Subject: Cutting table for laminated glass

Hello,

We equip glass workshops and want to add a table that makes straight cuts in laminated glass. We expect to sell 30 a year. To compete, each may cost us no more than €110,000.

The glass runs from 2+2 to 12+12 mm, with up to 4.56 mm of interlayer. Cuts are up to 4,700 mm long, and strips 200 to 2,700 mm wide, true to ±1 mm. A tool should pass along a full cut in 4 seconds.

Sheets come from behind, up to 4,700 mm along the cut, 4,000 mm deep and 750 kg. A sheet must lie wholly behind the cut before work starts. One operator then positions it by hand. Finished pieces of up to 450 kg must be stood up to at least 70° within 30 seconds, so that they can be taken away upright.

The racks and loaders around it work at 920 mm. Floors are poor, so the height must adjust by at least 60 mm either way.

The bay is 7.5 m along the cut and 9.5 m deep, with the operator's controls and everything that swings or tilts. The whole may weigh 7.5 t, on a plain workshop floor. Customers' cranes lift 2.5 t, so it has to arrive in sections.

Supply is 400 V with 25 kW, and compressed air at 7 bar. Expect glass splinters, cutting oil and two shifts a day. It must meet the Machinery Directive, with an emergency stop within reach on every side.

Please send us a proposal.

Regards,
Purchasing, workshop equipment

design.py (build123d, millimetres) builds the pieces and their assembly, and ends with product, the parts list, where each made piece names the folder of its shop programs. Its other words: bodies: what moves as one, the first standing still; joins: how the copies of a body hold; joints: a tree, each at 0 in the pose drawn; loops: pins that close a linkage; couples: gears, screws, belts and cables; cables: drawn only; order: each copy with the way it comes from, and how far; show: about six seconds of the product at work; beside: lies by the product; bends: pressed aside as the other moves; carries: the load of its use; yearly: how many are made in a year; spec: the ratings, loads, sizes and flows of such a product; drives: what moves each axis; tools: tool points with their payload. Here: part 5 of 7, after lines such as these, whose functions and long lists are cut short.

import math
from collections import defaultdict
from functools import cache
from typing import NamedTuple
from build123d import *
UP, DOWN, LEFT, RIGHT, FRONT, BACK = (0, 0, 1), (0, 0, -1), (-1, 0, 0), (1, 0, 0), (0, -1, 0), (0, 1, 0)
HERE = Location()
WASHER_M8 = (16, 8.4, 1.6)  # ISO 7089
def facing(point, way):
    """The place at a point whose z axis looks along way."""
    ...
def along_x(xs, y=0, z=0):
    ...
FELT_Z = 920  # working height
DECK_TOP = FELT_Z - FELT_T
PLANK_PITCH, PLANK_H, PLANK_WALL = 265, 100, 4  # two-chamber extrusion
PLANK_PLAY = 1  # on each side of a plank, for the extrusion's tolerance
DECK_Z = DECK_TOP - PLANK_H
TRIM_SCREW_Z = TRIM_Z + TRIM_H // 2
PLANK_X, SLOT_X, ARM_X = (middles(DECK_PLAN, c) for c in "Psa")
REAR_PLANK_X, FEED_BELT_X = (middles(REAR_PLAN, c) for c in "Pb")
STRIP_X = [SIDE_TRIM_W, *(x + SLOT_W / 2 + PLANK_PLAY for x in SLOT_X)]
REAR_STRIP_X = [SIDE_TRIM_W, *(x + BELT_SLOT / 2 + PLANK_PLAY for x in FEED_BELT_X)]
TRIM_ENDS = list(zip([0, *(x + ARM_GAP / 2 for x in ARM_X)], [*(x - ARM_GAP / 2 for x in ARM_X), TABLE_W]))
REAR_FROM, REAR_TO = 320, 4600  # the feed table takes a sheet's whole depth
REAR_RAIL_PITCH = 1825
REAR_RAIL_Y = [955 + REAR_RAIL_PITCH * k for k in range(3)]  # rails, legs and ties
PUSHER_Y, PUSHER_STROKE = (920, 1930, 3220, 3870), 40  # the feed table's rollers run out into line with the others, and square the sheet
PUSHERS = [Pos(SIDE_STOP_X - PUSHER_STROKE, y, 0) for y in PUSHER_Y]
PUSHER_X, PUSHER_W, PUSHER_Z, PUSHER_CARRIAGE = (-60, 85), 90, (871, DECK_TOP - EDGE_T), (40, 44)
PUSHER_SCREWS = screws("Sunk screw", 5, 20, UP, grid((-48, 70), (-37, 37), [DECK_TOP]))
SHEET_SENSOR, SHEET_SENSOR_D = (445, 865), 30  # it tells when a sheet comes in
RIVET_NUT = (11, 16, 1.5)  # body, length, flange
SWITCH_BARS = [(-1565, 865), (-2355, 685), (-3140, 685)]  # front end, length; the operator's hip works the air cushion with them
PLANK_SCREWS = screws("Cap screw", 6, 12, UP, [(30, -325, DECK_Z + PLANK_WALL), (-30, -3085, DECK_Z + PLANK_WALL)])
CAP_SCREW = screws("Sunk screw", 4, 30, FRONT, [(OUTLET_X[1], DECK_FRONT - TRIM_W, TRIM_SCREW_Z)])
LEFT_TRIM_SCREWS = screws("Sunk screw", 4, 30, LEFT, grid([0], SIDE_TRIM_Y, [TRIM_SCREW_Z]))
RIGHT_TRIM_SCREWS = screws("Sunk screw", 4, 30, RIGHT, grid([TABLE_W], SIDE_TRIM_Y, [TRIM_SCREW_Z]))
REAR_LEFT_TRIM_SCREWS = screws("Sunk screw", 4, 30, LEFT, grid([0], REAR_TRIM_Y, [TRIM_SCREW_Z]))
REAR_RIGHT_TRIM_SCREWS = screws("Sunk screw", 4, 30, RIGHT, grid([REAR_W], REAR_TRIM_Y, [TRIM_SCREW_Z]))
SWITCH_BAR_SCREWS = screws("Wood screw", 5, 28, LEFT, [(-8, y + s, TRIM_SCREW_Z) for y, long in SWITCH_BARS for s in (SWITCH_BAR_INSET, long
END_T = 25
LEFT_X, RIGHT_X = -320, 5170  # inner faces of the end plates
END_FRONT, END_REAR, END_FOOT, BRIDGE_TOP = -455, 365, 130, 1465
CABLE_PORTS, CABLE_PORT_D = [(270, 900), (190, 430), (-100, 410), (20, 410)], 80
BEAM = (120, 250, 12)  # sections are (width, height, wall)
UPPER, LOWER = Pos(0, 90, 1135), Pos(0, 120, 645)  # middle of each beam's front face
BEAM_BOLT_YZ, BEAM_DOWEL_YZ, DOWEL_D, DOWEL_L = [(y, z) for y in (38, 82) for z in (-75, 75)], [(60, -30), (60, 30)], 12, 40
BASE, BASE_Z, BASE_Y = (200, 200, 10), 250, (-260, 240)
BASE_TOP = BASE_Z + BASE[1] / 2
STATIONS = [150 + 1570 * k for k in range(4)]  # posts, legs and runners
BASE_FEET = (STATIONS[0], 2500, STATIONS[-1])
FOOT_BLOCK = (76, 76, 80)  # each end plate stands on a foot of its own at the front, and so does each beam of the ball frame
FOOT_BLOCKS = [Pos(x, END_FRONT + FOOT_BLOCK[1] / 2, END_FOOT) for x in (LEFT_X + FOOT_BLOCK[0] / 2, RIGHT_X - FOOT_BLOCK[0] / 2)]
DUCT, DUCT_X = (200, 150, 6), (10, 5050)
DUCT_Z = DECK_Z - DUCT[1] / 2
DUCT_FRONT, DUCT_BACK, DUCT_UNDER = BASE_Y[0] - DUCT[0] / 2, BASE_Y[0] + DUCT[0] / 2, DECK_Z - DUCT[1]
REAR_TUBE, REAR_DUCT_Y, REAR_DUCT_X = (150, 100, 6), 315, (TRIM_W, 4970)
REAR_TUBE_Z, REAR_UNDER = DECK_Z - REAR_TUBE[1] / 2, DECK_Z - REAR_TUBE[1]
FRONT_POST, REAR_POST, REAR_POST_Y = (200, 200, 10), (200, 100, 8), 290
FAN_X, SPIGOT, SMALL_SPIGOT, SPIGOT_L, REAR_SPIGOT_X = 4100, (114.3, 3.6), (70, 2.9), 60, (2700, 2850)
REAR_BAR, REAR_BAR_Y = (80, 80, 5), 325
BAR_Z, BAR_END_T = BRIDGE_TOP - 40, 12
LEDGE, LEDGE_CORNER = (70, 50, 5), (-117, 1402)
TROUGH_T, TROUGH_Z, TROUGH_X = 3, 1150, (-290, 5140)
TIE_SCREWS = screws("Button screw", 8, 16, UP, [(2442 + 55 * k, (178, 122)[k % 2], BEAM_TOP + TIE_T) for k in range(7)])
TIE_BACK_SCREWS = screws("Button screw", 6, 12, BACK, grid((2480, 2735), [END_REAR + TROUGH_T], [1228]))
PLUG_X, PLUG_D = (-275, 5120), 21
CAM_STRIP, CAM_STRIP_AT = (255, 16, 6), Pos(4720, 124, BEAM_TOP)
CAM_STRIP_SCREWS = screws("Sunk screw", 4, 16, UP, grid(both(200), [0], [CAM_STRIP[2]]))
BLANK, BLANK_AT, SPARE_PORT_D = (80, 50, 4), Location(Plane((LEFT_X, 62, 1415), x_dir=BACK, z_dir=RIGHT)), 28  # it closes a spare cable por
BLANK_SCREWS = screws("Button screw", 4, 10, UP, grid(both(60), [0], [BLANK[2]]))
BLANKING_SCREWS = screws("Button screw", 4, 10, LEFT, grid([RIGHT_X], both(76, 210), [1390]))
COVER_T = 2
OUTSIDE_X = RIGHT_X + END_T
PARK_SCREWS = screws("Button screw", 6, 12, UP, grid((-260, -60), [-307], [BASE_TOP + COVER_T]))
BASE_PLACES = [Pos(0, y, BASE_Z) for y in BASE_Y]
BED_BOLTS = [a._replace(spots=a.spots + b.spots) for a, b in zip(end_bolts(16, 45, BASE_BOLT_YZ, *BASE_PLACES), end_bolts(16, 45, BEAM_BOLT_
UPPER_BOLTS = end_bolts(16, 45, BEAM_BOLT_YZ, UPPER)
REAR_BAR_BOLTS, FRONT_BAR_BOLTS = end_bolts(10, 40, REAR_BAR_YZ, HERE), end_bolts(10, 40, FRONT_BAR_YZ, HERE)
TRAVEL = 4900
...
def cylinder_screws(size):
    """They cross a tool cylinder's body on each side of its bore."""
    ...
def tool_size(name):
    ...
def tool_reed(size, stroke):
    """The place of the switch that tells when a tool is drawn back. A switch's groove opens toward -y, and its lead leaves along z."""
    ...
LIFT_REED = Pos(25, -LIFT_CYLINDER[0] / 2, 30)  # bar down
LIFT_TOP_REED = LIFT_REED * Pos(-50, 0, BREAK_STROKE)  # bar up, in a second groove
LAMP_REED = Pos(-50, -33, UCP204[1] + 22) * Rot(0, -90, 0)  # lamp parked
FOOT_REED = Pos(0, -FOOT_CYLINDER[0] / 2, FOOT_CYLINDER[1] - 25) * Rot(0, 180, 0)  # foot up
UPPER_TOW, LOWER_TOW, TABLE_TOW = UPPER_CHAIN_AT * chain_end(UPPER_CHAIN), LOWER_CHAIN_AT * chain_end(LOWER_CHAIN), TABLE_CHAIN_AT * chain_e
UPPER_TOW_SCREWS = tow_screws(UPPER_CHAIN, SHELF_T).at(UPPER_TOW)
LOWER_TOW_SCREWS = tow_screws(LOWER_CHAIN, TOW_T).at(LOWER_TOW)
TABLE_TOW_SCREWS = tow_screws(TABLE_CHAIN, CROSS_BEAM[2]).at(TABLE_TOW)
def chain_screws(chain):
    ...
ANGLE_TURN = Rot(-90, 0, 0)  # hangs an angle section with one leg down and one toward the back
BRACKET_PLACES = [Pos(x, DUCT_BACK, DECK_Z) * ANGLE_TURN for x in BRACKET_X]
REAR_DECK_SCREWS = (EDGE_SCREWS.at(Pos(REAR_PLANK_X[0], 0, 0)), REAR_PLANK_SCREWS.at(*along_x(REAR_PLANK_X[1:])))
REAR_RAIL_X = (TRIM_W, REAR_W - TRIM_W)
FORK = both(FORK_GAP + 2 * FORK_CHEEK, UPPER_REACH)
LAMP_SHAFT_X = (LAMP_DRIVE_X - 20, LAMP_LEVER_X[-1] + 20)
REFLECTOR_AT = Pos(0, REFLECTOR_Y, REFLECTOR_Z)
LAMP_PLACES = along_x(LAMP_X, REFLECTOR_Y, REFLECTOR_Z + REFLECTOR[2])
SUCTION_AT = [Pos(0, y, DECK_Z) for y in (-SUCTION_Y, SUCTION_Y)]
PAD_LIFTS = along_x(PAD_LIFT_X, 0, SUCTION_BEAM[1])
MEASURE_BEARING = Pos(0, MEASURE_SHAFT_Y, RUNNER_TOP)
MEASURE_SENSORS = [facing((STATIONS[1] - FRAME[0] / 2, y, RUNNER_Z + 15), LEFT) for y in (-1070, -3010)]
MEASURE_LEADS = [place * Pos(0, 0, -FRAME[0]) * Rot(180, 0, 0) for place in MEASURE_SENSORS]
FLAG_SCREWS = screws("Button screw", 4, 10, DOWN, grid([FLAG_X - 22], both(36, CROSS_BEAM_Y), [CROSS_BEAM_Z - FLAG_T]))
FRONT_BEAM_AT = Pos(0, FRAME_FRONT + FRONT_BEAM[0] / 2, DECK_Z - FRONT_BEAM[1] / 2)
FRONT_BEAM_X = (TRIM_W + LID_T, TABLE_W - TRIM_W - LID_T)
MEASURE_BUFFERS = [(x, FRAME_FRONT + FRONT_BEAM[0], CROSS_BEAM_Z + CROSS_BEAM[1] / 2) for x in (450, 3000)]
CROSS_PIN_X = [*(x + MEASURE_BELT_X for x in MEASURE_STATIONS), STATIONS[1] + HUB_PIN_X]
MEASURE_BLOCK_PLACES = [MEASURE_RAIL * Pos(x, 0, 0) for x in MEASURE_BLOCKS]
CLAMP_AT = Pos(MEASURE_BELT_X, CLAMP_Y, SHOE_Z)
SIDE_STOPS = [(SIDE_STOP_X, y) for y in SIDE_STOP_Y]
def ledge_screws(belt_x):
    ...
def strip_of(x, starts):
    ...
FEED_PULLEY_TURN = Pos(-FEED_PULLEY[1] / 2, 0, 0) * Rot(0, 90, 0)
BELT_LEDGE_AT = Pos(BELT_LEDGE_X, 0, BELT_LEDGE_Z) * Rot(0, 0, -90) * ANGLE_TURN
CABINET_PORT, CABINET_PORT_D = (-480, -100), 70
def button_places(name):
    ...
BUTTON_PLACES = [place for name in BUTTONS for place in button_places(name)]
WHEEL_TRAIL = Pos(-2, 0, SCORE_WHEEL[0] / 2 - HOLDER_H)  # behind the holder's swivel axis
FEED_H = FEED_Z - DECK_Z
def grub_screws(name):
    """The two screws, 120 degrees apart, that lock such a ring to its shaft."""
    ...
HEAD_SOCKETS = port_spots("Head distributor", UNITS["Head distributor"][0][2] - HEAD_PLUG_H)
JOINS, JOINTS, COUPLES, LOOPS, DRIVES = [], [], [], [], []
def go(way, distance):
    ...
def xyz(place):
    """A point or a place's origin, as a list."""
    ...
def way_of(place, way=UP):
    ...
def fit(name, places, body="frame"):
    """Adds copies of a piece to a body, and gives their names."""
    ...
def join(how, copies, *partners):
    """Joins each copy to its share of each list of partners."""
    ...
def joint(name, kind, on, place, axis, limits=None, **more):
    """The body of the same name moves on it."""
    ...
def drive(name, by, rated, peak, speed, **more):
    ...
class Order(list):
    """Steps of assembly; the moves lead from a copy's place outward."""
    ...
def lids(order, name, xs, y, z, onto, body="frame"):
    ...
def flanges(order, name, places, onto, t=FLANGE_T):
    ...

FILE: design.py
def fit_bed():
    order = Order()
    front = order.put(fit("Front base beam", BASE_PLACES[0]))
    seats = order.weld("Cylinder seat", along_x(BREAK_X, 0, SEAT_Z), [front])
    rear = order.put(fit("Rear base beam", BASE_PLACES[1]))
    join("weld", seats, rear)
    flanges(order, "Base flange", BASE_PLACES, front + rear)
    join("weld", seats, order.put(fit("Cable tray", CABLE_TRAY_AT)))
    front_posts = order.weld("Front post", along_x(STATIONS, BASE_Y[0], BASE_TOP), [front])
    rear_posts = order.weld("Rear post", along_x(STATIONS, REAR_POST_Y, BASE_TOP), [rear])
    beam = order.put(fit("Lower beam", LOWER))
    flanges(order, "Beam flange", [LOWER], beam)
    for place in RAIL_PLACES:
        order.weld("Rail pad", LOWER * place, [beam], go(FRONT, 20), go(UP, 600))
    pull_seats = order.weld("Pull seat", along_x(PULL_X), [beam])
    order.weld("Pull upright", [place * PULL_AT for place in along_x(PULL_X)], [pull_seats])
    duct = order.put(fit("Air duct", HERE))
    lids(order, "Duct lid", DUCT_X, BASE_Y[0], DUCT_Z, duct)
    order.weld("Guide plate", along_x((LAMP_DRIVE_X, *BREAK_X), 0, DUCT_UNDER), [duct], go(FRONT, 500))
    order.weld("Suction bracket", BRACKET_PLACES, [duct])
    order.weld("Fan spigot", Pos(FAN_X, DUCT_FRONT - SPIGOT_L, DUCT_Z), [duct], go(FRONT, 100))
    order.weld("Hose spigot", along_x(REAR_SPIGOT_X, DUCT_FRONT - SPIGOT_L, DUCT_Z), [duct], go(FRONT, 100))
    rear_duct = order.put(fit("Rear duct", HERE))
    lids(order, "Rear lid", REAR_DUCT_X, REAR_DUCT_Y, REAR_TUBE_Z, rear_duct)
    order.weld("Hose spigot", along_x(REAR_SPIGOT_X, REAR_DUCT_Y + REAR_TUBE[0] / 2, REAR_TUBE_Z), [rear_duct], go(BACK, 100))
    join("weld", front_posts, duct)
    join("weld", rear_posts, beam, rear_duct)
    foot_places = [Pos(x, y, LEG_Z) for y in BASE_Y for x in BASE_FEET]
    order.weld("Foot plate", foot_places, [front + rear], go(DOWN, 50))
    order.feet(foot_places)
    return order


def fit_tool(order, name, carriage, tool, slide_name, kind, stroke, newtons, speed, out):
    """A guide, a slide and its cylinder; the joint counts toward the glass."""
    guide = tool * TOOL_GUIDE
    _, runner_block = order.put(fit("Mini rail", guide, carriage) + fit("Mini block", guide * MINI_BLOCK, name), *out)
    order.screw(MINI_SCREWS.only(0, 1).at(guide), body=carriage, sunk=80)
    order.screw(MINI_SCREWS.only(2, 3).at(guide), body=carriage, sunk=80, aside={runner_block: go(way_of(tool), -48)})
    order.put(fit(slide_name, tool, name), *out)
    order.screw(MINI_BLOCK_SCREWS.at(guide * MINI_BLOCK), body=name, sunk=15)
    cylinder = fit(f"{kind} cylinder", tool, carriage) + fit(f"{kind} piston", tool, name)
    order.put(cylinder, go(way_of(tool), 12), go(FRONT, 40), *out)
    order.screw(cylinder_screws(tool_size(name)).at(tool), body=carriage, sunk=26)
    order.reed(tool * tool_reed(tool_size(name), stroke), cylinder, carriage)
    joint(name, "slide", carriage, guide * MINI_BLOCK, way_of(tool, DOWN), (0, stroke))
    drive(name, cylinder, newtons, newtons, speed)


def fit_scoring_wheel(order, slide_body, seat, out):
    hub, wheel = seat * WHEEL_TRAIL, slide_body.replace("score", "wheel")
    order.put(fit("Wheel holder", seat, slide_body) + fit("Scoring wheel", hub * Rot(90, 0, 0), wheel), go(way_of(seat, DOWN), 12), *out)
    joint(wheel, "hinge", slide_body, hub, BACK)


def fit_carriage(order, side, beam, drive_x, idler_x, buffers, out):
    """Rails, carriage plate and belt drive of one cutting beam."""
    name = f"{side.lower()} carriage"
    for place in RAIL_PLACES:
        _, *blocks = order.put(fit("Bridge rail", beam * place) + fit("Bridge block", [beam * place * Pos(x, 0, 0) for x in BLOCK_X], name), *out)
        order.rail_screws(RAIL_SCREWS, beam * place, blocks, BLOCK_X)
    order.put(fit("Limit switch", [beam * facing((x, 0, 0), FRONT) for x in SENSOR_X]), go(FRONT, 20), *out)
    order.grommet("Lead grommet", [beam * facing((x, BEAM[0], 0), BACK) for x in SENSOR_X], [f"{side} beam-1"])
    idler = beam * Pos(idler_x, BELT_Y, 0)
    idler_pulley = fit("Idler pulley", idler, f"{side.lower()} idler")
    order.put(fit("Idler stud", idler) + idler_pulley, go(FRONT, 20), *out)
    joint(f"{side.lower()} idler", "hinge", "frame", idler, BACK)

    place, steps, rotor = beam * Pos(drive_x, 0, 0), Order(), f"{side.lower()} pulley"
    steps.put(fit("Drive plate", place))
    servo = steps.put(fit("Carriage servo", place) + fit("Servo output", place, rotor), go(FRONT, 80))
    steps.screw(GEARBOX_SCREWS.at(place))
    pulley = steps.fix("press", fit("Drive pulley", place * Pos(0, BELT_Y, 0), rotor), [servo[1:]], go(BACK, 60))
    order.put(fit("Drive spacer", [place * facing((s.position.X, 0, s.position.Z), FRONT) for s in DRIVE_SCREWS.spots]), *out)
    order.group(f"{side.lower()} drive", steps, go(FRONT, 60), *out[1:])
    order.screw(DRIVE_SCREWS.at(place))
    joint(rotor, "hinge", "frame", place * Pos(0, BELT_Y, 0), BACK)
    band = order.thread(fit(f"{side} belt", beam * Pos(min(drive_x, idler_x), BELT_Y, 0)))

    holder = order.put(fit("Belt holder", beam, name), *out)
    order.put(fit(f"{side} carriage plate", beam, name), *out)
    order.screw(BLOCK_SCREWS.at(*BLOCK_PLACES).at(beam), HOLDER_SCREWS.at(beam), body=name, sunk=6)
    for place in buffers:
        order.put(fit("End buffer", beam * place), go(way_of(place), 10), go(FRONT, 200), go(UP, 900))
        order.screw(BUFFER_SCREWS.at(beam * place), sunk=30)
    joint(name, "slide", "frame", beam * Pos(60, CARRIAGE_BACK, 0), RIGHT, (0, TRAVEL))
    drive(name, servo, 360, 1080, 2000)
    COUPLES.append({"follows": rotor, "drive": name, "ratio": BELT_RATIO, "between": pulley + holder, "belt": band[0]})
    COUPLES.append({"follows": f"{side.lower()} idler", "drive": rotor, "between": idler_pulley + pulley, "belt": band[0]})
    return name


def fit_setting_plate(order, tool, body):
    order.put(fit("Setting plate", tool, body))
    order.put(fit("Wide washer", [tool * spot * Pos(0, 0, -WASHER_M5[2]) for spot in SETTING_SCREWS.spots], body), go(UP, 30))
    order.screw(SETTING_SCREWS.at(tool), body=body)


def fit_lower_head(order):
    out, steps = (go(FRONT, 40), go(UP, 700)), Order()
    carriage = fit_carriage(order, "Lower", LOWER, LOWER_DRIVE_X, LOWER_IDLER_X, LOWER_BUFFERS, out)
    steps.put(fit("Tow bracket", LOWER, carriage))
    steps.put(fit("Chain end", LOWER_TOW, carriage), go(DOWN, 50))
    steps.screw(LOWER_TOW_SCREWS, body=carriage)
    order.group("tow bracket", steps, go(DOWN, 45), go(FRONT, 170), go(LEFT, 700))
    order.screw(TOW_SCREWS.at(LOWER), body=carriage)
    score, stop = (LOWER * LOWER_TOOLS[name] for name in ("score", "stop"))
    fit_tool(order, "lower score", carriage, score, "Lower slide", "Tool", TOOL_STROKE, 295, 100, out)
    fit_setting_plate(order, score, "lower score")
    fit_scoring_wheel(order, "lower score", score * Pos(0, LOWER_REACH, LOWER_SEAT) * Rot(0, 0, 180), out[1:])  # it trails the same way as the upper
    order.put(fit("Thrust pad", [stop * spot * Pos(0, 0, -THRUST_PAD[2]) for spot in THRUST_SCREWS.spots], carriage), *out)
    order.screw(THRUST_SCREWS.at(stop), body=carriage, sunk=8)
    fit_tool(order, "line stop", carriage, stop, "Lower slide", "Tool", TOOL_STROKE, 295, 100, out)
    fit_setting_plate(order, stop, "line stop")
    order.put(fit("Line stop", stop * Pos(0, LOWER_REACH, LOWER_SEAT) * Rot(180, 0, 0), "line stop"))
    order.put(fit("Washer", stop * PEG_SCREW.spots[0] * Pos(0, 0, -WASHER_M8[2]), "line stop"), go(UP, PEG_H))
    order.screw(PEG_SCREW.at(stop), body="line stop", sunk=32)
    order.unit("Lower valve block", *out, body=carriage)
    order.thread(fit("Lower chain", LOWER_CHAIN_AT))
    order.screw(chain_screws(LOWER_CHAIN).at(LOWER_CHAIN_AT))


def fit_upper_head(order):
    out = (go(FRONT, 600),)
    carriage = fit_carriage(order, "Upper", UPPER, UPPER_DRIVE_X, UPPER_IDLER_X, UPPER_BUFFERS, out)
    order.thread(fit("Upper chain", UPPER_CHAIN_AT))
    order.screw(chain_screws(UPPER_CHAIN).at(UPPER_CHAIN_AT), sunk=150)
    order.put(fit("Chain end", UPPER_TOW, carriage), go(UP, 46), go(FRONT, 600))
    order.put(fit("Cam strip", CAM_STRIP_AT))
    order.screw(CAM_STRIP_SCREWS.at(CAM_STRIP_AT))
    order.put(fit("Tie plate", HERE), go(UP, 70), go(FRONT, 600))
    order.screw(TIE_SCREWS, TIE_BACK_SCREWS)
    score, breaker, blade = (UPPER * UPPER_TOOLS[name] for name in ("score", "breaker", "blade"))
    fit_tool(order, "breaker", carriage, breaker, "Breaker slide", "Breaker", TOOL_STROKE, 1180, 60, out)
    hub, steps, wide = breaker * Pos(0, UPPER_REACH, WHEEL_Z) * Rot(90, 0, 0), Order(), BEARING_6000[2]
    wheel = steps.put(fit("Breaking wheel", hub * Pos(0, 0, -WHEEL_W / 2), "breaking wheel"))
    for side, way in ((hub, FRONT), (hub * Rot(180, 0, 0), BACK)):
        outer = fit("Bearing outer ring", side * Pos(0, 0, SHIM_T), "breaking wheel")
        steps.put(fit("Shim ring", side, "breaker"), go(way, 20))
        steps.put(outer + fit("Bearing inner ring", side * Pos(0, 0, SHIM_T), "breaker"), go(way, 20))
        steps.put(fit("Shim ring", side * Pos(0, 0, SHIM_T + wide), "breaker"), go(way, 20))
        join("press", outer, wheel)
    order.group("breaking wheel", steps, go(RIGHT, 100), *out)
    order.put(fit("Wheel axle", breaker * facing((0, FORK[0], WHEEL_Z), FRONT), "breaker"), *out)
    joint("breaking wheel", "hinge", "breaker", hub, BACK)
    fit_tool(order, "upper score", carriage, score, "Scoring slide", "Tool", TOOL_STROKE, 295, 100, out)
    fit_scoring_wheel(order, "upper score", score * Pos(0, UPPER_REACH, SCORE_SEAT), out)
    fit_tool(order, "blade", carriage, blade, "Blade slide", "Blade", BLADE_STROKE, 295, 120, out)
    order.put(fit("Blade", blade, "blade"), *out)
    order.screw(BLADE_SCREWS.at(blade), body="blade")
    order.unit("Edge sensor", *out, body=carriage)

    steps = Order()
    steps.put(fit("Shelf", UPPER, carriage))
    steps.put(fit("Rib", [UPPER * place for place in along_x(RIB_X)], carriage), go(DOWN, 50))
    steps.screw(RIB_SCREWS.at(*along_x(RIB_X)).at(UPPER), body=carriage)
    for name in HEAD_UNITS:
        steps.unit(name, body=carriage)
    steps.put(fit("Head plug", [UNITS["Head distributor"][2][0] * Pos(socket) for socket in HEAD_SOCKETS], carriage), go(UP, 50))
    steps.put(fit("Board spacer", [UPPER * BOARD_AT * Pos(x, y, 0) for x, y in BOARD_HOLES], carriage))
    steps.put(fit("Valve board", UPPER * BOARD_AT * Pos(0, 0, BOARD_LIFT), carriage))
    steps.screw(BOARD_SCREWS.at(UPPER * BOARD_AT), body=carriage)
    order.group("shelf", steps, go(UP, 900))
    order.screw(SHELF_SCREWS.at(UPPER), UPPER_TOW_SCREWS, body=carriage)
    order.put(fit("Head cover", UPPER, carriage))
    order.screw(HEAD_COVER_SCREWS.at(UPPER), body=carriage)


def on_shaft(order, name, place, body, out):
    """A bearing unit or a hollow-shaft drive, pushed on from one end of its shaft and locked to it."""
    inner = f"{name} ring" if "bearing" in name else f"{name} hub"
    pair = order.put(fit(name, place) + fit(inner, place, body), out)
    order.screw(grub_screws(inner).at(place), body=body)
    return pair


def fit_line_tools(order):
    """Breaking bar and lamp."""
    cylinders, aside = [], (go(RIGHT, 200), go(UP, 900))
    for k, place in enumerate(along_x(BREAK_X, 0, DUCT_UNDER), 1):
        steps = Order()
        housing = steps.put(fit("Bush housing", place))
        steps.fix("press", fit("Guide bush", place * Pos(0, 0, -GUIDE_T)), [housing], go(UP, 30))
        order.group(f"bush {k}", steps, go(DOWN, 10), *aside)
        order.put(fit("Washer", [place * spot * Pos(0, 0, -WASHER_M8[2]) for spot in HOUSING_BOLTS.spots]), go(DOWN, 20))
        order.screw(HOUSING_BOLTS.at(place))
    for place in along_x(BREAK_X, 0, SEAT_Z):
        cylinders += order.put(fit("Lift cylinder", place) + fit("Lift piston", place, "breaking bar"), go(UP, 5), *aside)
        order.screw(LIFT_SCREWS.at(place))
        for reed in (LIFT_REED, LIFT_TOP_REED):
            order.reed(place * reed, cylinders[-2:])
    order.put(fit("Rod coupler", along_x(BREAK_X, 0, SEAT_Z + LIFT_TOP), "breaking bar"), go(UP, 20), *aside)

    steps, feet, drive_at = Order(), along_x(BREAK_X, LAMP_Y, DUCT_UNDER), Pos(LAMP_DRIVE_X, LAMP_Y, DUCT_UNDER)
    bar = steps.put(fit("Lamp shaft", Pos(0, LAMP_Y, LAMP_Z), "lamp"))
    actuator = on_shaft(steps, "Lamp actuator", drive_at, "lamp", go(LEFT, 120))
    steps.reed(drive_at * LAMP_REED, actuator)
    for x in sorted((*BREAK_X, *LAMP_LEVER_X)):
        out = go(RIGHT, LAMP_SHAFT_X[1] + 60 - x)
        if x in BREAK_X:
            on_shaft(steps, "Lamp bearing", Pos(x, LAMP_Y, DUCT_UNDER), "lamp", out)
        else:
            steps.put(fit("Lamp lever", Pos(x, 0, 0), "lamp"), out)
    steps.fix("press", fit("Cross pin", [facing((x, LAMP_Y - CROSS_PIN[1] / 2, LAMP_Z), BACK) for x in LAMP_LEVER_X], "lamp"), [bar], go(FRONT, 80))
    order.group("lamp shaft", steps, go(UP, 3), go(BACK, 45), go(UP, 700))
    order.screw(LAMP_BOLTS.at(drive_at, *feet))
    reflectors = order.put(fit("Reflector", [place * REFLECTOR_AT for place in along_x(LAMP_X)], "lamp"))
    order.grommet("Lamp grommet", [facing((x + LAMP_LEAD_X, REFLECTOR_Y, REFLECTOR_Z), DOWN) for x in LAMP_X], reflectors, "lamp")
    order.screw(LEVER_SCREW.at(*along_x(LAMP_LEVER_X)), body="lamp", sunk=REFLECTOR[1])
    order.put(fit("Lamp", LAMP_PLACES, "lamp"))
    order.screw(LAMP_SCREWS.at(*LAMP_PLACES), body="lamp", sunk=REFLECTOR[1])
    joint("lamp", "hinge", "frame", (LAMP_X[2], LAMP_Y, LAMP_Z), LEFT, (0, LAMP_SWING))
    drive("lamp", actuator, 20, 20, 20)

    order.put(fit("Push rod", along_x(BREAK_X, 0, PUSH_ROD_Z), "breaking bar"))
    order.put(fit("Breaking bar", HERE, "breaking bar"))
    order.put(fit("Breaking edge", BREAK_EDGE_PLACES, "breaking bar"))
    order.screw(BREAK_EDGE_SCREWS.at(*BREAK_EDGE_PLACES), body="breaking bar")
    joint("breaking bar", "slide", "frame", (BREAK_X[0], 0, DUCT_UNDER), UP, (0, BREAK_STROKE))
    drive("breaking bar", cylinders[:2], 18800, 18800, 120)  # all four cylinders at the regulator's full 6 bar; one is named


def fit_short_cylinders(steps, places, body, lifted):
    """They are screwed by their studs into the underside of what they lift."""
    cylinders = [steps.put(fit("Short cylinder", place, body) + fit("Short piston", place, lifted), go(DOWN, 50)) for place in places]
    joint(lifted, "slide", body, places[0] * Pos(0, 0, SHORT_TOP), UP, (0, SHORT_STROKE))
    drive(lifted, cylinders[0], 295 * len(places), 295 * len(places), 50)  # all its cylinders at 6 bar; one is named


def suction_steps(name, place, body, lifted):
    """The pillars take the pull and its tipping moment, and the lift stops the breaking bar's push; the short cylinders only lift."""
    steps, y, lifts = Order(), place.position.Y, [place * lift for lift in PAD_LIFTS]
    middle, tops = Pos(0, y, PAD_BAR_Z), along_x(PILLAR_X, y, PAD_BAR_TOP)
    bar = steps.put(fit("Pad bar", middle, lifted))
    port = middle * Pos(SUCTION_X[0] - SUCTION_CAP_T, 0, 0)
    steps.weld("Suction port", port, [bar], go(LEFT, 50), body=lifted)
    steps.weld("Suction cap", middle * Pos(SUCTION_X[1], 0, 0), [bar], go(RIGHT, 50), body=lifted)
    steps.put(fit("Hose fitting", port * facing((0, 0, 0), LEFT), lifted), go(LEFT, 50))
    steps.fix("press", fit("Pillar bush", along_x(PILLAR_X, y, PAD_BAR_TOP - PAD_BAR[1]), lifted), [bar], go(UP, 50))
    steps.screw(ORIFICES.at(middle), body=lifted)
    steps.fix("glue", fit("Suction mat", Pos(0, y, PAD_BAR_TOP), lifted), [bar], go(UP, 20))
    fit_short_cylinders(steps, lifts, body, lifted)
    steps.put(fit("Guide pillar", along_x(PILLAR_X, y, DECK_Z + SUCTION_BEAM[1]), body), go(DOWN, 80))
    steps.put(fit(name, place, body), go(DOWN, 100))
    steps.screw(PAD_LIFT_SCREWS.at(*lifts), body=body)
    steps.put(fit("Lift stop", along_x(LIFT_STOP_X, y, PAD_BAR_TOP - PAD_BAR[1]), lifted), go(DOWN, 80))
    steps.put(fit("Washer", [place * spot * Pos(0, 0, -WASHER_M8[2]) for spot in PILLAR_SCREWS.spots], body), go(UP, 50))
    steps.screw(PILLAR_SCREWS.at(place), body=body, sunk=35)
    for cover, xs in (("Narrow bush cover", NARROW_COVER_X), ("Wide bush cover", WIDE_COVER_X)):
        steps.put(fit(cover, along_x(xs, y, PAD_BAR_TOP), lifted), go(UP, 20))
    steps.screw(BUSH_COVER_SCREWS.at(*tops), body=lifted)
    return steps


def fit_suction_beams(order):
    order.group("fixed suction beam", suction_steps("Fixed suction beam", SUCTION_AT[0], "frame", "front pads"))
    order.screw(BRACKET_SCREW.at(*along_x(BRACKET_X)))
    cylinders, places = [], along_x(PULL_X)
    sides = [place * side for place in places for side in PULL_SIDES]
    for side in sides:
        _, rear, front = order.put(fit("Pull rail", side * PULL_GUIDE) + fit("Pull block", [side * at for at in PULL_BLOCKS], "pulling beam"))
        order.screw(MINI_SCREWS.only(1, 2).at(side * PULL_GUIDE), sunk=5, aside={rear: go(BACK, 16), front: go(FRONT, 16)})
        order.screw(MINI_SCREWS.only(0, 3).at(side * PULL_GUIDE), sunk=5)
    for place in places:
        cylinders += order.put(fit("Pull cylinder", place * PULL_AT) + fit("Pull piston", place * PULL_AT, "pulling beam"))
        order.screw(PULL_SCREWS.at(place * PULL_AT), sunk=8)
    steps = suction_steps("Pulling beam", SUCTION_AT[1], "pulling beam", "rear pads")
    steps.put(fit("Pull slider", sides, "pulling beam"), go(DOWN, 50))
    steps.screw(SLIDER_SCREWS.at(*sides), body="pulling beam")
    order.group("pulling beam", steps, go(FRONT, 14), go(UP, 700))
    order.screw(PULL_BLOCK_SCREWS.at(*PULL_BLOCKS).at(*sides), body="pulling beam", sunk=5)
    joint("pulling beam", "slide", "frame", sides[0] * PULL_BLOCKS[1], BACK, (0, PULL_STROKE))
    drive("pulling beam", cylinders[:2], 11300, 11300, 5)  # all four cylinders at 6 bar; one is named


def fit_dowels(order, beam, plates):
    for plate, x, way in zip(plates, (LEFT_X - END_T + 2, OUTSIDE_X - 2), (RIGHT, LEFT)):
        order.fix("press", fit("Dowel", [beam * facing((x, y, z), way) for y, z in BEAM_DOWEL_YZ]), [[plate]], go(way, -DOWEL_L - 5))


def fit_bridge(order):
    order.put(fit("Park cover", HERE))
    order.screw(PARK_SCREWS)
    plates = []
    for side, foot, way in zip(("Left", "Right"), FOOT_BLOCKS, (LEFT, RIGHT)):
        steps = Order()
        plates += steps.put(fit(f"{side} end plate", HERE))
        if side == "Right":
            steps.weld("Drive tongue", UPPER_DRIVE, [plates[-1:]], go(RIGHT, 50))
        steps.weld("Foot block", foot, [plates[-1:]], go(way, -50))
        steps.feet([foot * Pos(0, 0, FOOT_PLATE_T)])
        order.group(f"{side.lower()} end", steps, go(way, 200))
    fit_dowels(order, LOWER, plates)
    order.screw(*BED_BOLTS)

    steps = Order()
    beam = steps.put(fit("Upper beam", UPPER))
    flanges(steps, "Beam flange", [UPPER], beam)
    steps.weld("Rail pad", [UPPER * place for place in RAIL_PLACES], [beam], go(FRONT, 100))
    trough = steps.weld("Trough", HERE, [beam], go(BACK, 100))
    steps.clinch(chain_screws(UPPER_CHAIN).at(UPPER_CHAIN_AT), CHAIN_FOOT + TROUGH_T, trough)
    bar = steps.weld("Rear bar", HERE, [trough])
    flanges(steps, "Rear bar end", [HERE], bar, BAR_END_T)
    order.group("upper beam", steps)
    fit_dowels(order, UPPER, plates)
    order.screw(*UPPER_BOLTS, *REAR_BAR_BOLTS)
    fit_upper_head(order)

    steps = Order()
    bar = steps.put(fit("Front bar", HERE))
    steps.weld("Ledge", Pos(0, *LEDGE_CORNER) * ANGLE_TURN, [bar], go(FRONT, 100))
    flanges(steps, "Front bar end", [HERE], bar, BAR_END_T)
    order.unit("Line laser", go(LEFT, 20), go(UP, 400))
    order.unit("Bridge junction", go(RIGHT, 20), go(UP, 400))
    order.put(fit("Blanking plate", BLANK_AT), go(RIGHT, 20), go(UP, 400))
    order.screw(BLANK_SCREWS.at(BLANK_AT), BLANKING_SCREWS, then=[go(UP, 400)])
    order.group("front bar", steps)
    order.screw(*FRONT_BAR_BOLTS)
    order.fix("press", fit("Hole plug", along_x(PLUG_X, REAR_BAR_Y, BRIDGE_TOP)), [["Rear bar-1"]], go(UP, 100))
    order.fix("press", fit("Hole plug", along_x(PLUG_X, LEDGE_CORNER[0] + LEDGE[0] / 2, LEDGE_CORNER[1])), [["Ledge-1"]], go(UP, 100))
    order.unit("Radio receiver", go(UP, 100))

def fit_feed_frame(order):
    steps, half, legs = Order(), FRAME[0] / 2, []
    for k, y in enumerate(REAR_RAIL_Y):
        last = y == REAR_RAIL_Y[-1]
        rail = steps.put(fit("Idler rail", HERE) if last else fit("Rear rail", Pos(0, REAR_RAIL_PITCH * k, 0)))
        lids(steps, "Rear lid", REAR_RAIL_X, y, REAR_TUBE_Z, rail)
        for x, name in zip(STATIONS, ("Rear leg" if k else "Rear corner leg", "Rear leg", "Rear side leg")):
            legs += steps.weld(name, Pos(x, y, LEG_Z), [rail], go(DOWN, 100))
    steps.weld("Feed tie", [Pos(x, y + half, BASE_Z) for y in REAR_RAIL_Y[:-1] for x in STATIONS[:3]], [legs[:-3], legs[3:]], go(DOWN, 400))
    ties = steps.weld("Rear lower tie", along_x(STATIONS[:3], FEED_FRAME_Y + JOINT_T, BASE_Z), [legs[:3]], go(FRONT, 100))
    steps.weld("Joint plate", FEED_JOINTS, [ties], go(FRONT, 100))
    foot_places = [Pos(x, y, LEG_Z) for y in REAR_RAIL_Y for x in STATIONS[:3]]
    steps.weld("Foot plate", foot_places, [legs], go(DOWN, 50))
    steps.feet(foot_places)
    order.group("feed frame", steps, go(BACK, 500))
    order.screw(JOINT_BOLTS.at(*FEED_JOINTS))
    order.unit("Air service unit", go(LEFT, 600))


def fit_ball_frame(order):
    steps, side = Order(), BALL_TUBE[1] / 2
    tubes = steps.put(fit("Ball tube", along_x(BALL_X, 0, BALL_TOP - BALL_TUBE[0] / 2)))
    for y, way in ((BALL_TUBE_Y[0] - BALL_TUBE[2], FRONT), (BALL_TUBE_Y[1], BACK)):
        steps.weld("Ball tube lid", along_x(BALL_X, y, BALL_TOP - BALL_TUBE[0] / 2), [tubes], go(way, 50))
    for name, ys, z in (("Ball bar", REAR_RAIL_Y, BALL_TOP - BALL_BAR[1] / 2), ("Rung", RUNG_Y, RUNG_TOP - RUNG[1] / 2)):
        steps.weld(name, [Pos(x + side, y, z) for x in BALL_X[:-1] for y in ys], [tubes[:-1], tubes[1:]], go(UP, 200))
    pedestals = steps.weld("Ball bracket", [Pos(BALL_MIDDLE, y, 0) for y in REAR_RAIL_Y], [[bar] for bar in tubes], go(DOWN, 100))
    beams = steps.weld("Ball beam", [Pos(0, y, BASE_Z) for y in REAR_RAIL_Y], [pedestals], go(DOWN, 100))
    steps.weld("Joint plate", BALL_JOINTS, [beams], go(LEFT, 100))
    foot_places = [Pos(BALL_FOOT_X, y, BASE_Z - FEED_TIE[1] / 2 - FOOT_BLOCK[2]) for y in REAR_RAIL_Y]
    steps.weld("Foot block", foot_places, [beams], go(DOWN, 50))
    steps.feet([foot * Pos(0, 0, FOOT_PLATE_T) for foot in foot_places])
    seats = [Pos(x, y, BALL_TOP) for x in BALL_X for y in BALL_Y]
    steps.fix("crimp", fit("Rivet nut", seats), [tubes], go(UP, 50))
    turns = [BALL_TURNS[(k + len(BALL_X) * row) % len(BALL_TURNS)] for k in range(len(BALL_X)) for row in range(len(BALL_Y))]
    steps.put(fit("Ball castor", [seat * Pos(0, 0, RIVET_NUT[2]) * Rot(0, 0, turn) for seat, turn in zip(seats, turns)]), go(UP, 100))
    order.group("ball frame", steps, go(RIGHT, 1200))
    order.screw(JOINT_BOLTS.at(*BALL_JOINTS))


CHEEK_X = [x + side * (CHEEK_GAP + CHEEK_T) / 2 for x in JACK_X for side in (-1, 1)]


def fit_table_frame(order):
    steps, half = Order(), FRAME[0] / 2
    leg_places = [Pos(x, y, LEG_Z) for x in STATIONS for y in LEG_Y]
    runners = []
    beam = steps.put(fit("Front beam", FRONT_BEAM_AT))
    lids(steps, "Front beam lid", FRONT_BEAM_X, *xyz(FRONT_BEAM_AT)[1:], beam)
    gussets = steps.weld("Bearing gusset", along_x(x + s for x in ARM_BEARING_X for s in GUSSET_X), [beam], go(FRONT, 100))
    steps.weld("Bearing seat", ARM_BEARINGS, [gussets[::2], gussets[1::2]], go(FRONT, 100))
    for x, name in zip(STATIONS, ("Rail runner", "Drive runner", "Rail runner", "Runner")):
        runners += steps.weld(name, Pos(x, 0, 0), [beam], go(DOWN, 100))
    legs = steps.weld("Leg", leg_places, [runners], go(DOWN, 100))
    ties = steps.weld("Frame tie", [Pos(x, y + half, BASE_Z) for x in STATIONS for y in LEG_Y], [legs], go(DOWN, 400))
    join("weld", ties[1::2], legs[::2])
    for z, onto in ((BASE_Z, ties[::2]), (RUNNER_Z, runners)):
        steps.weld("Joint plate", along_x(STATIONS, DUCT_FRONT, z), [onto], go(BACK, 100))

    def cross(y, bays, members):
        return steps.weld("Cross tube", [Pos(STATIONS[k] + half, y, BASE_Z) for k in bays], [[members[k] for k in bays], [members[k + 1] for k in bays]], go(DOWN, 400))

    for k, y in enumerate(LEG_Y):
        cross(y, range(3), legs[k::2])
    steps.weld("Anchor lug", along_x(CHEEK_X, ANCHOR_Y, ANCHOR_Z), [cross(ANCHOR_Y, (0, 2), ties[1::2])])
    bearers = [cross(y, [2], ties[::2]) for y in (PLATFORM_Y[0] + half, PLATFORM_Y[1] - half)]
    steps.weld("Platform", HERE, bearers)
    pads = steps.weld("Measuring pad", [place * MEASURE_RAIL for place in along_x(MEASURE_STATIONS)], [runners[::2]])
    steps.weld("Buffer lug", BUFFER_LUGS, [runners[::2], pads])
    steps.weld("Idler lug", [Pos(x + half, MEASURE_IDLER_Y, MEASURE_SHAFT_Z) for x in MEASURE_STATIONS], [runners[::2]])
    steps.weld("Foot plate", leg_places, [legs], go(DOWN, 50))
    steps.feet(leg_places)
    order.group("table frame", steps, go(FRONT, 500))
    order.screw(JOINT_BOLTS.at(*(Pos(x, DUCT_FRONT, z) for x in STATIONS for z in (BASE_Z, RUNNER_Z))))

    order.put(fit("Fan mount", [FAN_AT * Pos(x, y, 0) for x, y in FAN_FEET]))
    order.put(fit("Fan", FAN_AT))
    order.screw(FAN_SCREWS.at(FAN_AT))
    order.fix("clamp", fit("Air flap", Pos(FAN_X, DUCT_FRONT - SPIGOT_L, DUCT_Z)), [["Fan spigot-1"]], go(FRONT, 40), go(UP, 600))
    order.put(fit("Vacuum pump", PUMP_AT) + fit("Air receiver", RECEIVER_AT))
    order.screw(FOOT_BOLTS.at(PUMP_AT, RECEIVER_AT))
    for name in ("Table valve island", "Dump valve", "Pressure switch"):
        order.unit(name)
    order.unit("Bar regulator", piece="Pressure regulator")
    for place in UNITS["Stop box"][2]:
        order.put(fit("Stop box", place), go(way_of(place), 300))
        order.screw(lug_screws("Stop box").at(place))
        order.put(fit("Stop button", place * Pos(0, 0, UNITS["Stop box"][0][2])), go(way_of(place), 50))


def fit_finger(order, k, place):
    steps, body = Order(), "measuring carriage"
    steps.put(fit("Finger", place, body))
    steps.put(fit("Ball strip", place, body), go(UP, 50))
    steps.screw(STRIP_SCREWS.at(place), body=body, sunk=STRIP_RECESS)
    for row, at in (("near", place * NEAR_STOP), ("far", place * FAR_STOP)):
        name = f"{row} stop {k}"
        cylinder = steps.put(fit("Stop cylinder", at, body) + fit("Stop piston", at, name), go(UP, 150))
        steps.put(fit("Railing stop" if name == "far stop 1" else "Stop block", at, name), go(UP, 100))
        steps.screw(STOP_SCREWS.at(at), body=name, sunk=6)
        joint(name, "slide", body, at, UP, (0, STOP_STROKE))
        drive(name, cylinder, 188, 188, 100)
    for name in ("Stop valve", "Slot guide"):
        steps.put(fit(name, place * FAR_STOP, body), go(FRONT, 50))
    steps.screw(NEAR_SCREWS.at(place * NEAR_STOP), FAR_SCREWS.at(place * FAR_STOP), VALVE_SCREWS.at(place * FAR_STOP), body=body)
    order.group(f"finger {k}", steps)


def fit_measuring_carriage(order):
    body, places, across = "measuring carriage", along_x(MEASURE_STATIONS), Rot(0, 0, 90)
    for place in places:
        _, *blocks = order.put(fit("Measuring rail", place * MEASURE_RAIL) + fit("Measuring block", [place * at for at in MEASURE_BLOCK_PLACES], body))
        order.rail_screws(MEASURE_RAIL_SCREWS, place * MEASURE_RAIL, blocks, MEASURE_BLOCKS)
    order.put(fit("Limit switch", MEASURE_SENSORS), go(LEFT, 30))
    order.grommet("Lead grommet", MEASURE_LEADS, ["Drive runner-1"])
    order.put(fit("Round buffer", [facing(p, BACK) for p in MEASURE_BUFFERS]), go(BACK, 20), go(UP, 600))
    order.put(fit("Round buffer", [lug * NEAR_BUFFER for lug in BUFFER_LUGS]), go(FRONT, 20), go(UP, 600))
    order.thread(fit("Table chain", TABLE_CHAIN_AT))
    order.screw(chain_screws(TABLE_CHAIN).at(TABLE_CHAIN_AT))

    steps, rotor, pulleys = Order(), "measuring shaft", []
    bar = steps.put(fit("Measuring shaft", Pos(0, MEASURE_SHAFT_Y, MEASURE_SHAFT_Z), rotor))
    servo = on_shaft(steps, "Measuring servo", Pos(STATIONS[1], 0, 0) * MEASURE_BEARING, rotor, go(RIGHT, 1900))
    hubs = [place * Pos(MEASURE_BELT_X, MEASURE_SHAFT_Y, MEASURE_SHAFT_Z) * across for place in places]
    pulleys += steps.put(fit("Shaft pulley", hubs[0], rotor), go(LEFT, 200))
    for place, way in zip(places, (LEFT, RIGHT)):
        on_shaft(steps, "Measuring bearing", place * MEASURE_BEARING, rotor, go(way, 200))
    pulleys += steps.put(fit("Shaft pulley", hubs[1], rotor), go(RIGHT, 200))
    steps.fix("press", fit("Cross pin", along_x(CROSS_PIN_X, MEASURE_SHAFT_Y, MEASURE_SHAFT_Z - CROSS_PIN[1] / 2), rotor), [bar], go(UP, 80))
    order.group(rotor, steps)
    order.screw(MEASURE_BOLTS.at(*(place * MEASURE_BEARING for place in along_x(STATIONS[:3]))))
    joint(rotor, "hinge", "frame", hubs[0], RIGHT)

    for k, (place, pulley) in enumerate(zip(places, pulleys), 1):
        idler, name = place * Pos(MEASURE_BELT_X, MEASURE_IDLER_Y, MEASURE_SHAFT_Z) * across, f"measuring idler {k}"
        wheel = fit("Idler pulley", idler, name)
        order.put(fit("Idler stud", idler) + wheel, go(RIGHT, 20), go(UP, 600))
        band = order.thread(fit("Measuring belt", idler))
        joint(name, "hinge", "frame", idler, RIGHT)
        COUPLES.append({"follows": name, "drive": rotor, "between": wheel + [pulley], "belt": band[0]})
        clamp = order.put(fit("Belt clamp", place * CLAMP_AT, body), go(DOWN, 12), go(RIGHT, 60), go(UP, 600))
        if k == 1:
            COUPLES.append({"follows": rotor, "drive": body, "ratio": -BELT_RATIO, "between": [pulley] + clamp, "belt": band[0]})
    order.put(fit("Shoe", places, body))
    order.screw(BLOCK_SCREWS.at(*MEASURE_BLOCK_PLACES).at(*places), CLAMP_SCREWS.at(CLAMP_AT).at(*places), body=body, sunk=11)
    order.put(fit("Small chain end", TABLE_TOW, body))
    order.put(fit("Cross beam", HERE, body))
    order.screw(CROSS_BEAM_SCREWS.at(*places), TABLE_TOW_SCREWS, body=body, sunk=CROSS_BEAM[1])
    order.unit("Stop junction", body=body)
    order.put(fit("Switch flag", HERE, body), go(DOWN, 50))
    order.screw(FLAG_SCREWS, body=body)
    joint(body, "slide", "frame", places[0] * MEASURE_BLOCK_PLACES[0], BACK, (-WIDEST - FAR_Y, -NARROWEST - NEAR_Y))
    drive(body, servo, 700, 2100, 500, brake=True)
    for k, place in enumerate(along_x(SLOT_X), 1):
        fit_finger(order, k, place)
    order.screw(FINGER_SCREWS.at(*along_x(SLOT_X)), body=body, sunk=200)


def fit_arm_foot(steps, name, place):
    at = place * FOOT_CYLINDER_AT
    cylinder = steps.put(fit("Foot cylinder", at, "arms") + fit("Foot piston", at, name), go(DOWN, 21), go(FRONT, 100))
    steps.screw(FOOT_CYLINDER_SCREWS.at(at), body="arms")
    steps.reed(at * FOOT_REED, cylinder, "arms")
    foot = Order()
    foot.fix("glue", fit("Foot pad", place, name), [foot.put(fit("Arm foot", place, name))], go(BACK, 20))
    steps.group(name, foot, go(UP, 200))
    steps.screw(FOOT_SCREW.at(place), body=name)
    joint(name, "slide", "arms", at * Pos(0, 0, FOOT_CYLINDER[1]), UP, (0, FOOT_STROKE))
    drive(name, cylinder, 188, 188, 70)


def fit_arms(order):
    steps, body, places = Order(), "arms", along_x(ARM_X)
    bar = steps.put(fit("Torque tube", PIVOT, body))
    for x, plate_x, way, place in zip(TORQUE_X, (TORQUE_X[0] - TORQUE_END_T, TORQUE_X[1]), (LEFT, RIGHT), ARM_BEARINGS):
        end = steps.weld("Torque end", PIVOT * Pos(plate_x, 0, 0), [bar], go(way, 50), body=body)
        steps.weld("Stub", PIVOT * facing((x, 0, 0), way), [end], go(way, 50), body=body)
        on_shaft(steps, "Arm bearing", place, body, go(way, 150))
    steps.weld("Crank", [PIVOT * place for place in along_x(CHEEK_X)], [bar], go(DOWN, 200), body=body)
    pads = steps.weld("Arm pad", [PIVOT * place * side for place in places for side in along_x(SADDLE_X)], [bar], go(UP, 200), body=body)
    arms = steps.weld("Arm", places, [pads[::2], pads[1::2]], go(UP, 50), body=body)
    noses = steps.weld("Nose plate", along_x(ARM_X, NOSE_Y), [arms], go(FRONT, 50), body=body)
    for name in ("Foot rest", "Foot guide"):
        steps.weld(name, places, [noses], go(FRONT, 50), body=body)
    steps.weld("Arm cap", along_x(ARM_X, ARM_TIP - ARM_CAP_T), [arms], go(BACK, 50), body=body)
    steps.put(fit("Arm face", places, body), go(UP, 50))
    steps.screw(ARM_SCREWS.at(*places), body=body)
    joint(body, "hinge", "frame", PIVOT * Pos(sum(TORQUE_X) / 2, 0, 0), RIGHT, (0, TILT))
    for k, place in enumerate(places, 1):
        fit_arm_foot(steps, f"arm foot {k}", place)

    way, half = JACK_WAY.normalized(), CHEEK_GAP / 2 + CHEEK_T

    def pin(eye, owner):
        order.put(fit("Jack pin", facing(eye + Vector(half, 0, 0), RIGHT), owner), go(RIGHT, 110))
        order.put(fit("Pin nut", facing(eye - Vector(half, 0, 0), LEFT), owner), go(LEFT, 40))

    joint("jacks", "hinge", "frame", JACK_ANCHORS[0], RIGHT, (-10, 2))
    for k, (anchor, place, (case, ram)) in enumerate(zip(JACK_ANCHORS, JACK_PLACES, (("Screw jack", "Jack ram"), ("Motor jack", "Motor jack ram"))), 1):
        jack = order.put(fit(case, place, "jacks") + fit(ram, place, f"ram {k}"), go(UP, 100), go(BACK, 480), go(UP, 700))
        pin(anchor, "frame")
        joint(f"ram {k}", "slide", "jacks", anchor, xyz(way), (-270, 0))
        LOOPS.append({"between": [f"ram {k}", body], "at": xyz(anchor + JACK_WAY), "axis": list(RIGHT)})
    order.put(fit("Link shaft", JACK_PLACES[0], "jacks"), go(UP, 112), go(LEFT, 4200))
    for pair, aside in (((0, 2), BACK), ((1, 3), FRONT)):
        order.screw(*(pattern.only(*pair).at(place) for pattern, place in zip(LINK_SCREWS, JACK_PLACES)), body="jacks", then=(go(aside, 40), go(UP, 900)))
    order.group(body, steps)
    order.screw(ARM_BOLTS.at(*ARM_BEARINGS))
    for anchor in JACK_ANCHORS:
        pin(anchor + JACK_WAY, body)
    drive(body, jack, 5200, 5200, 3.3, brake=True)  # 3 kW at 23 % give the rams 58 kN at 11.8 mm/s; the crank's lever is 90 at its least, 200 with the arms level


def fit_table_deck(order):
    planks = []
    for k, place in enumerate(along_x(PLANK_X)):
        steps, name = Order(), {0: "Left plank", len(PLANK_X) - 1: "Right plank"}.get(k, "Plank")
        planks += steps.put(fit(name, place))
        steps.fix("glue", fit("Front cap", place), [planks[-1:]], go(FRONT, 20))
        steps.fix("glue", fit("Line cap", place), [planks[-1:]], go(BACK, 20))
        steps.put(fit("Ball block", place), go(BACK, 20))
        order.group(f"plank {k + 1}", steps, go(UP, 115), go(FRONT, 3400))
    order.screw(PLANK_SCREWS.at(*along_x(PLANK_X)), sunk=PLANK_H)
    beside = [planks[sum(p < x for p in PLANK_X) - 1] for x in ARM_X]
    order.fix("glue", fit("Filler", along_x(x - PLANK_PLAY for x in ARM_X)), [beside], go(UP, 115), go(FRONT, 3400))
    for k, name in enumerate(("Edge", "Narrow", "Narrow", "Double", "Triple", "Wide", "Widest")):
        under = [[plank] for plank, x in zip(planks, PLANK_X) if strip_of(x, STRIP_X) == k]
        order.fix("glue", fit(f"{name} felt", Pos(STRIP_X[k], 0, 0)), under, go(UP, 30), go(FRONT, 3400))
    for (x, _), name in zip(TRIM_ENDS, ("First", "Short", "Middle", "Short", "Last")):
        order.put(fit(f"{name} trim", Pos(x, 0, 0)), go(FRONT, 100))
    order.put(fit("Left trim", HERE) + fit("Right trim", HERE), go(UP, 60), go(FRONT, 3400))
    order.screw(CAP_SCREW.at(*along_x(PLANK_X)), LEFT_TRIM_SCREWS, RIGHT_TRIM_SCREWS)
    for (y, _), name in zip(SWITCH_BARS, ("Long switch bar", "Switch bar", "Switch bar")):
        order.put(fit(name, Pos(0, y, TRIM_SCREW_Z)), go(LEFT, 100))
    order.screw(SWITCH_BAR_SCREWS, sunk=44)


def fit_belt_lift(steps, name, place):
    lifts, bed = [place * lift for lift in BELT_LIFTS], Order()
    ledges = [place * at * BELT_LEDGE_AT for at in LEDGE_PLACES]
    bar = bed.put(fit("Belt bed", place, name))
    bed.fix("press", fit("Drag pin", place * Pos(0, DRAG_PIN_Y, DRAG_PIN_Z), name), [bar], go(DOWN, 40))
    fit_short_cylinders(bed, lifts, "frame", name)
    bed.put(fit("Belt ledge", ledges[:-1]) + fit("Drag ledge", ledges[-1]), go(DOWN, 50))
    bed.screw(SHORT_SCREWS.at(*lifts))
    steps.group(name, bed, go(RIGHT, 50))
    steps.screw(ledge_screws(place.position.X))


def fit_pushers(steps):
    for k, place in enumerate(PUSHERS, 1):
        body = f"side stop {k}"
        unit = steps.put(fit("Pusher slide", place) + fit("Pusher carriage", place, body), go(DOWN, 12), go(LEFT, 48), go(DOWN, 150))
        steps.screw(PUSHER_SCREWS.at(place))
        steps.put(fit("Stop roller", place * Pos(0, 0, FELT_Z), body), go(UP, 50))
        steps.put(fit("Stop pin", place * Pos(0, 0, DECK_TOP + RIVET_NUT[2]), body), go(UP, 50))
        joint(body, "slide", "frame", place * Pos(0, 0, PUSHER_Z[1]), RIGHT, (0, PUSHER_STROKE))
        drive(body, unit, 295, 295, 100)


def fit_feed_shafts(order):
    """Gives the pulleys of each shaft."""
    pulleys, motor = [], Pos(FEED_MOTOR_X, FEED_Y[0], DECK_Z)
    for name, y, spot in zip(("Feed shaft", "Idler shaft"), FEED_Y, (FEED_SPOT, 0)):
        steps, body, feet = Order(), name.lower(), along_x(FEED_BEARING_X, y, DECK_Z)
        bar = steps.put(fit(name, Pos(0, y, FEED_Z), body))
        row = []
        for x in sorted((*FEED_BEARING_X, *FEED_BELT_X)):
            out = go(RIGHT, FEED_MOTOR_X + 120 - x)
            if x in FEED_BEARING_X:
                on_shaft(steps, "Feed bearing", Pos(x, y, DECK_Z), body, out)
            else:
                row += steps.put(fit("Feed pulley", Pos(x, y, FEED_Z) * FEED_PULLEY_TURN, body), out)
        steps.screw(FEED_SET.at(*along_x(FEED_BELT_X, y, FEED_Z - spot)), body=body, sunk=20 + spot)
        joint(body, "hinge", "frame", (FEED_BELT_X[0], y, FEED_Z), RIGHT)
        if name == "Feed shaft":
            drive(body, on_shaft(steps, "Feed motor", motor, body, go(RIGHT, 120)), 80, 160, 450)
            steps.fix("press", fit("Cross pin", motor * Pos(FEED_PIN_X, 0, FEED_H - CROSS_PIN[1] / 2), body), [bar], go(UP, 80))
        order.group(body, steps, *OUT_BEHIND)
        order.screw(FEED_SCREWS.at(*feet), sunk=100)
        pulleys.append(row)
    order.screw(FEED_MOTOR_SCREWS.at(motor), sunk=100)
    return pulleys


OUT_BEHIND = (go(UP, 87), go(BACK, 300), go(UP, 700))  # from under the upper beam


def fit_rear_deck(order):
    pulleys, planks = fit_feed_shafts(order), []
    for k, (x, place) in enumerate(zip(REAR_PLANK_X, along_x(REAR_PLANK_X))):
        beside = [n for n, belt_x in enumerate(FEED_BELT_X) if 0 < belt_x - x < PLANK_PITCH]
        steps, name = Order(), {0: "Rear left plank", 1: "Sensor plank", len(REAR_PLANK_X) - 1: "Rear right plank"}.get(k, "Belt plank" if beside else "Rear plank")
        planks += steps.put(fit(name, place))
        steps.fix("glue", fit("Lip cap", place * Pos(0, REAR_FROM, 0)), [planks[-1:]], go(FRONT, 20))
        steps.fix("glue", fit("Tail cap", place * Pos(0, REAR_TO, 0) * Rot(0, 0, 180)), [planks[-1:]], go(BACK, 20))
        if name == "Rear left plank":
            fit_pushers(steps)
        if name == "Sensor plank":
            steps.grommet("Plank grommet", [facing((*SHEET_SENSOR, DECK_Z), DOWN)], planks[-1:])
            steps.put(fit("Sheet sensor", Pos(*SHEET_SENSOR, DECK_TOP)), go(UP, 50))
        for n in beside:
            fit_belt_lift(steps, f"belt lift {n + 1}", Pos(FEED_BELT_X[n], 0, 0))
        order.group(f"rear plank {k + 1}", steps, *OUT_BEHIND)
    belts = order.thread(fit("Feed belt", [place * Rot(0, 0, 90) for place in along_x(FEED_BELT_X, FEED_Y[0], FEED_Z)]))
    COUPLES.append({"follows": "idler shaft", "drive": "feed shaft", "between": [pulleys[1][0], pulleys[0][0]], "belt": belts[0]})
    order.screw(*REAR_DECK_SCREWS, sunk=PLANK_H)
    for k, name in enumerate(("Rear edge", "Sensor", "Rear narrow", "Rear double", "Rear triple", "Rear triple", "Rear narrow")):
        under = [[plank] for plank, x in zip(planks, REAR_PLANK_X) if strip_of(x, REAR_STRIP_X) == k]
        order.fix("glue", fit(f"{name} felt", Pos(REAR_STRIP_X[k], 0, 0)), under, *OUT_BEHIND)
    order.put(fit("Rear left trim", HERE) + fit("Rear right trim", HERE), *OUT_BEHIND)
    order.screw(REAR_LEFT_TRIM_SCREWS, REAR_RIGHT_TRIM_SCREWS)
    order.fix("crimp", fit("Rivet nut", [Pos(x, y, DECK_TOP) for x, y in SIDE_STOPS]), [["Left plank-1"]], go(UP, 50))
    order.put(fit("Stop roller", [Pos(x, y, FELT_Z) for x, y in SIDE_STOPS]), go(UP, 50))
    order.put(fit("Stop pin", [Pos(x, y, DECK_TOP + RIVET_NUT[2]) for x, y in SIDE_STOPS]), go(UP, 50))


def fit_cabinet_door(order):
    steps, body = Order(), "cabinet door"
    door = steps.put(fit("Cabinet door", HERE, body))
    steps.earth(DOOR_EARTH, door[0], body)
    steps.clinch(VENT_SCREWS.at(VENTS[1]), 2 + COVER_T, door, body)
    steps.clinch(DOOR_LEAF_SCREWS.at(*DOOR_HINGES), LEAF_T + COVER_T, door, body)
    steps.fix("glue", fit("Door seal", HERE, body), [door], go(RIGHT, 50))
    steps.put(fit("Cabinet fan", VENTS[0], body), go(RIGHT, 50))
    steps.put(fit("Door filter", VENTS, body) + fit("Isolator handle", HANDLE_AT, body), go(LEFT, 50))
    steps.screw(VENT_SCREWS.at(*VENTS), HANDLE_SCREWS.at(HANDLE_AT), body=body, sunk=10)
    for place in DOOR_HINGES:
        steps.put(fit("Frame leaf", place) + fit("Door leaf", place, body), go(BACK, 60))
    steps.screw(DOOR_LEAF_SCREWS.at(*DOOR_HINGES), body=body)
    latch = order.put(fit("Door latch", LATCH_AT, body) + fit("Latch cam", LATCH_AT, "door latch"), go(BACK, 20), go(LEFT, 200))
    order.group(body, steps, go(LEFT, 200))
    order.screw(FRAME_LEAF_SCREWS.at(*DOOR_HINGES))
    order.screw(LATCH_SCREWS.at(LATCH_AT), body=body)
    joint("door latch", "hinge", body, LATCH_AT, RIGHT, (0, 90), holds_by=latch)
    joint(body, "hinge", "frame", DOOR_HINGES[0], DOWN, (0, 180), after={"door latch": 90}, holds_by="hand")

def fit_cabinet(order):
    steps = Order()
    floor = steps.put(fit("Cabinet lid", Pos(0, 0, CABINET_Z[0] - COVER_T)))
    sides = [steps.weld(name, place, [floor])[0] for name, place in zip(("Cabinet side", "Hinge side"), CABINET_SIDES)]
    steps.clinch(FRAME_LEAF_SCREWS.at(*DOOR_HINGES), LEAF_T + COVER_T, sides[1:])
    roof = steps.put(fit("Cabinet roof", Pos(0, 0, CABINET_Z[1])))
    join("weld", sides, roof)
    steps.grommet("Floor grommet", [Pos(*CABINET_PORT, CABINET_Z[0])], floor)
    for place, side in zip(CABINET_SIDES, sides):
        steps.earth(place * SIDE_EARTH, side)
    order.screw(EARTH_BOLT)
    order.grommet("Port grommet", [facing((LEFT_X, y, z), RIGHT) for y, z in CABLE_PORTS], ["Left end plate-1"])
    order.group("cabinet", steps, go(LEFT, 300))
    order.screw(CABINET_SCREWS.at(*CABINET_SIDES))
    for name, fixing, units in (("Mounting panel", PANEL_SCREWS, CABINET_UNITS), ("Breaker panel", BREAKER_PANEL_SCREWS, BREAKER_UNITS)):
        order.put(fit("Panel spacer", [spot * Pos(0, 0, -PANEL_T - PANEL_STAND) for spot in fixing.spots]), go(LEFT, 300))
        order.put(fit(name, HERE), go(LEFT, 300))
        order.screw(fixing)
        for unit in units:
            order.unit(unit, go(LEFT, 300))
    fit_cabinet_door(order)


def fit_console(order):
    body, toward, behind = "console", way_of(CONSOLE, FRONT), way_of(CONSOLE, BACK)
    order.grommet("Pendant grommet", [PENDANT_PORT], ["Left end plate-1"])
    swivel = order.put(fit("Pendant joint", HERE) + fit("Pendant swivel", CONSOLE, body), go(LEFT, 300))
    order.screw(PENDANT_WALL_SCREWS)
    joint(body, "hinge", "frame", PENDANT_AT * Pos(0, 0, PENDANT_COLLAR_Z[0]), UP, PENDANT_SWING, holds_by=swivel)
    order.put(fit("Console back", CONSOLE, body), go(toward, 300))
    order.screw(PENDANT_SCREWS.at(CONSOLE), body=body)

    def contacts(steps, places, wall):
        steps.put(fit("Contact block", [CONSOLE * place * Pos(0, 0, -wall) for place in places], body), go(way_of(CONSOLE * places[0]), -20), go(behind, 200))

    steps = Order()
    face = steps.put(fit("Console face", CONSOLE, body))
    steps.clinch(TRAY_SCREWS.at(CONSOLE), TRAY_T + COVER_T, face, body)
    for x, way in ((CONSOLE_X[0] - COVER_T, LEFT), (CONSOLE_X[1], RIGHT)):
        steps.weld("Console side", CONSOLE * Pos(x, 0, 0), [face], go(way_of(CONSOLE, way), 50), body=body)
    steps.weld("Screen plate", CONSOLE, [face], go(UP, 50), body=body)
    steps.grommet("Lead grommet", [CONSOLE * DESK_PORTS[0]], face, body)
    pc = steps.put(fit("Panel PC", CONSOLE, body) + fit("Screen glass", CONSOLE * SCREEN_AT, body), go(toward, 100))
    join("glue", pc[1:], pc[:1])
    steps.screw(SCREEN_SCREWS.at(CONSOLE), body=body)
    for name in BUTTONS:
        steps.put(fit(name, [CONSOLE * place for place in button_places(name)], body), go(way_of(CONSOLE * BUTTON_PANEL), 50))
    contacts(steps, BUTTON_PLACES, COVER_T)
    steps.put(fit("Legend plate", CONSOLE * STOP_BUTTON_AT, body), go(toward, 50))
    steps.put(fit("Stop button", CONSOLE * STOP_BUTTON_AT * Pos(0, 0, 1), body), go(toward, 50))
    contacts(steps, [STOP_BUTTON_AT], SCREEN_PLATE_Y[1] - SCREEN_PLATE_Y[0])
    post = Order()
    cover = post.put(fit("Post cover", CONSOLE, body))
    post.weld("Post lid", CONSOLE, [cover], go(UP, 50), body=body)
    post.put(fit("Signal tower", CONSOLE * TOWER_AT, body), go(UP, 50))
    post.put(fit("Contact block", CONSOLE * TOWER_AT * Pos(0, 0, -COVER_T), body), go(DOWN, 20), go(toward, 100))
    steps.group("post", post, go(behind, 100))
    steps.screw(POST_SCREWS.at(CONSOLE), body=body)
    order.group(body, steps, go(toward, 400))
    order.screw(*(p.at(CONSOLE) for p in CONSOLE_SCREWS), body=body)

    steps = Order()
    tray = steps.put(fit("Keyboard tray", CONSOLE, body))
    steps.weld("Tray rib", [CONSOLE * place for place in along_x(TRAY_RIB_X)], [tray], go(UP, 50), body=body)
    order.group("tray", steps, go(toward, 300))
    order.screw(TRAY_SCREWS.at(CONSOLE), body=body)
    for name, x in (("Keyboard", -110), ("Mouse", 205)):
        order.fix("rests", fit(name, CONSOLE * Pos(x, -140, CONSOLE_Z[0]), body), [tray])


PEDALS = [Pos(-190, -640, 4), Pos(-120, -1300, 0)]
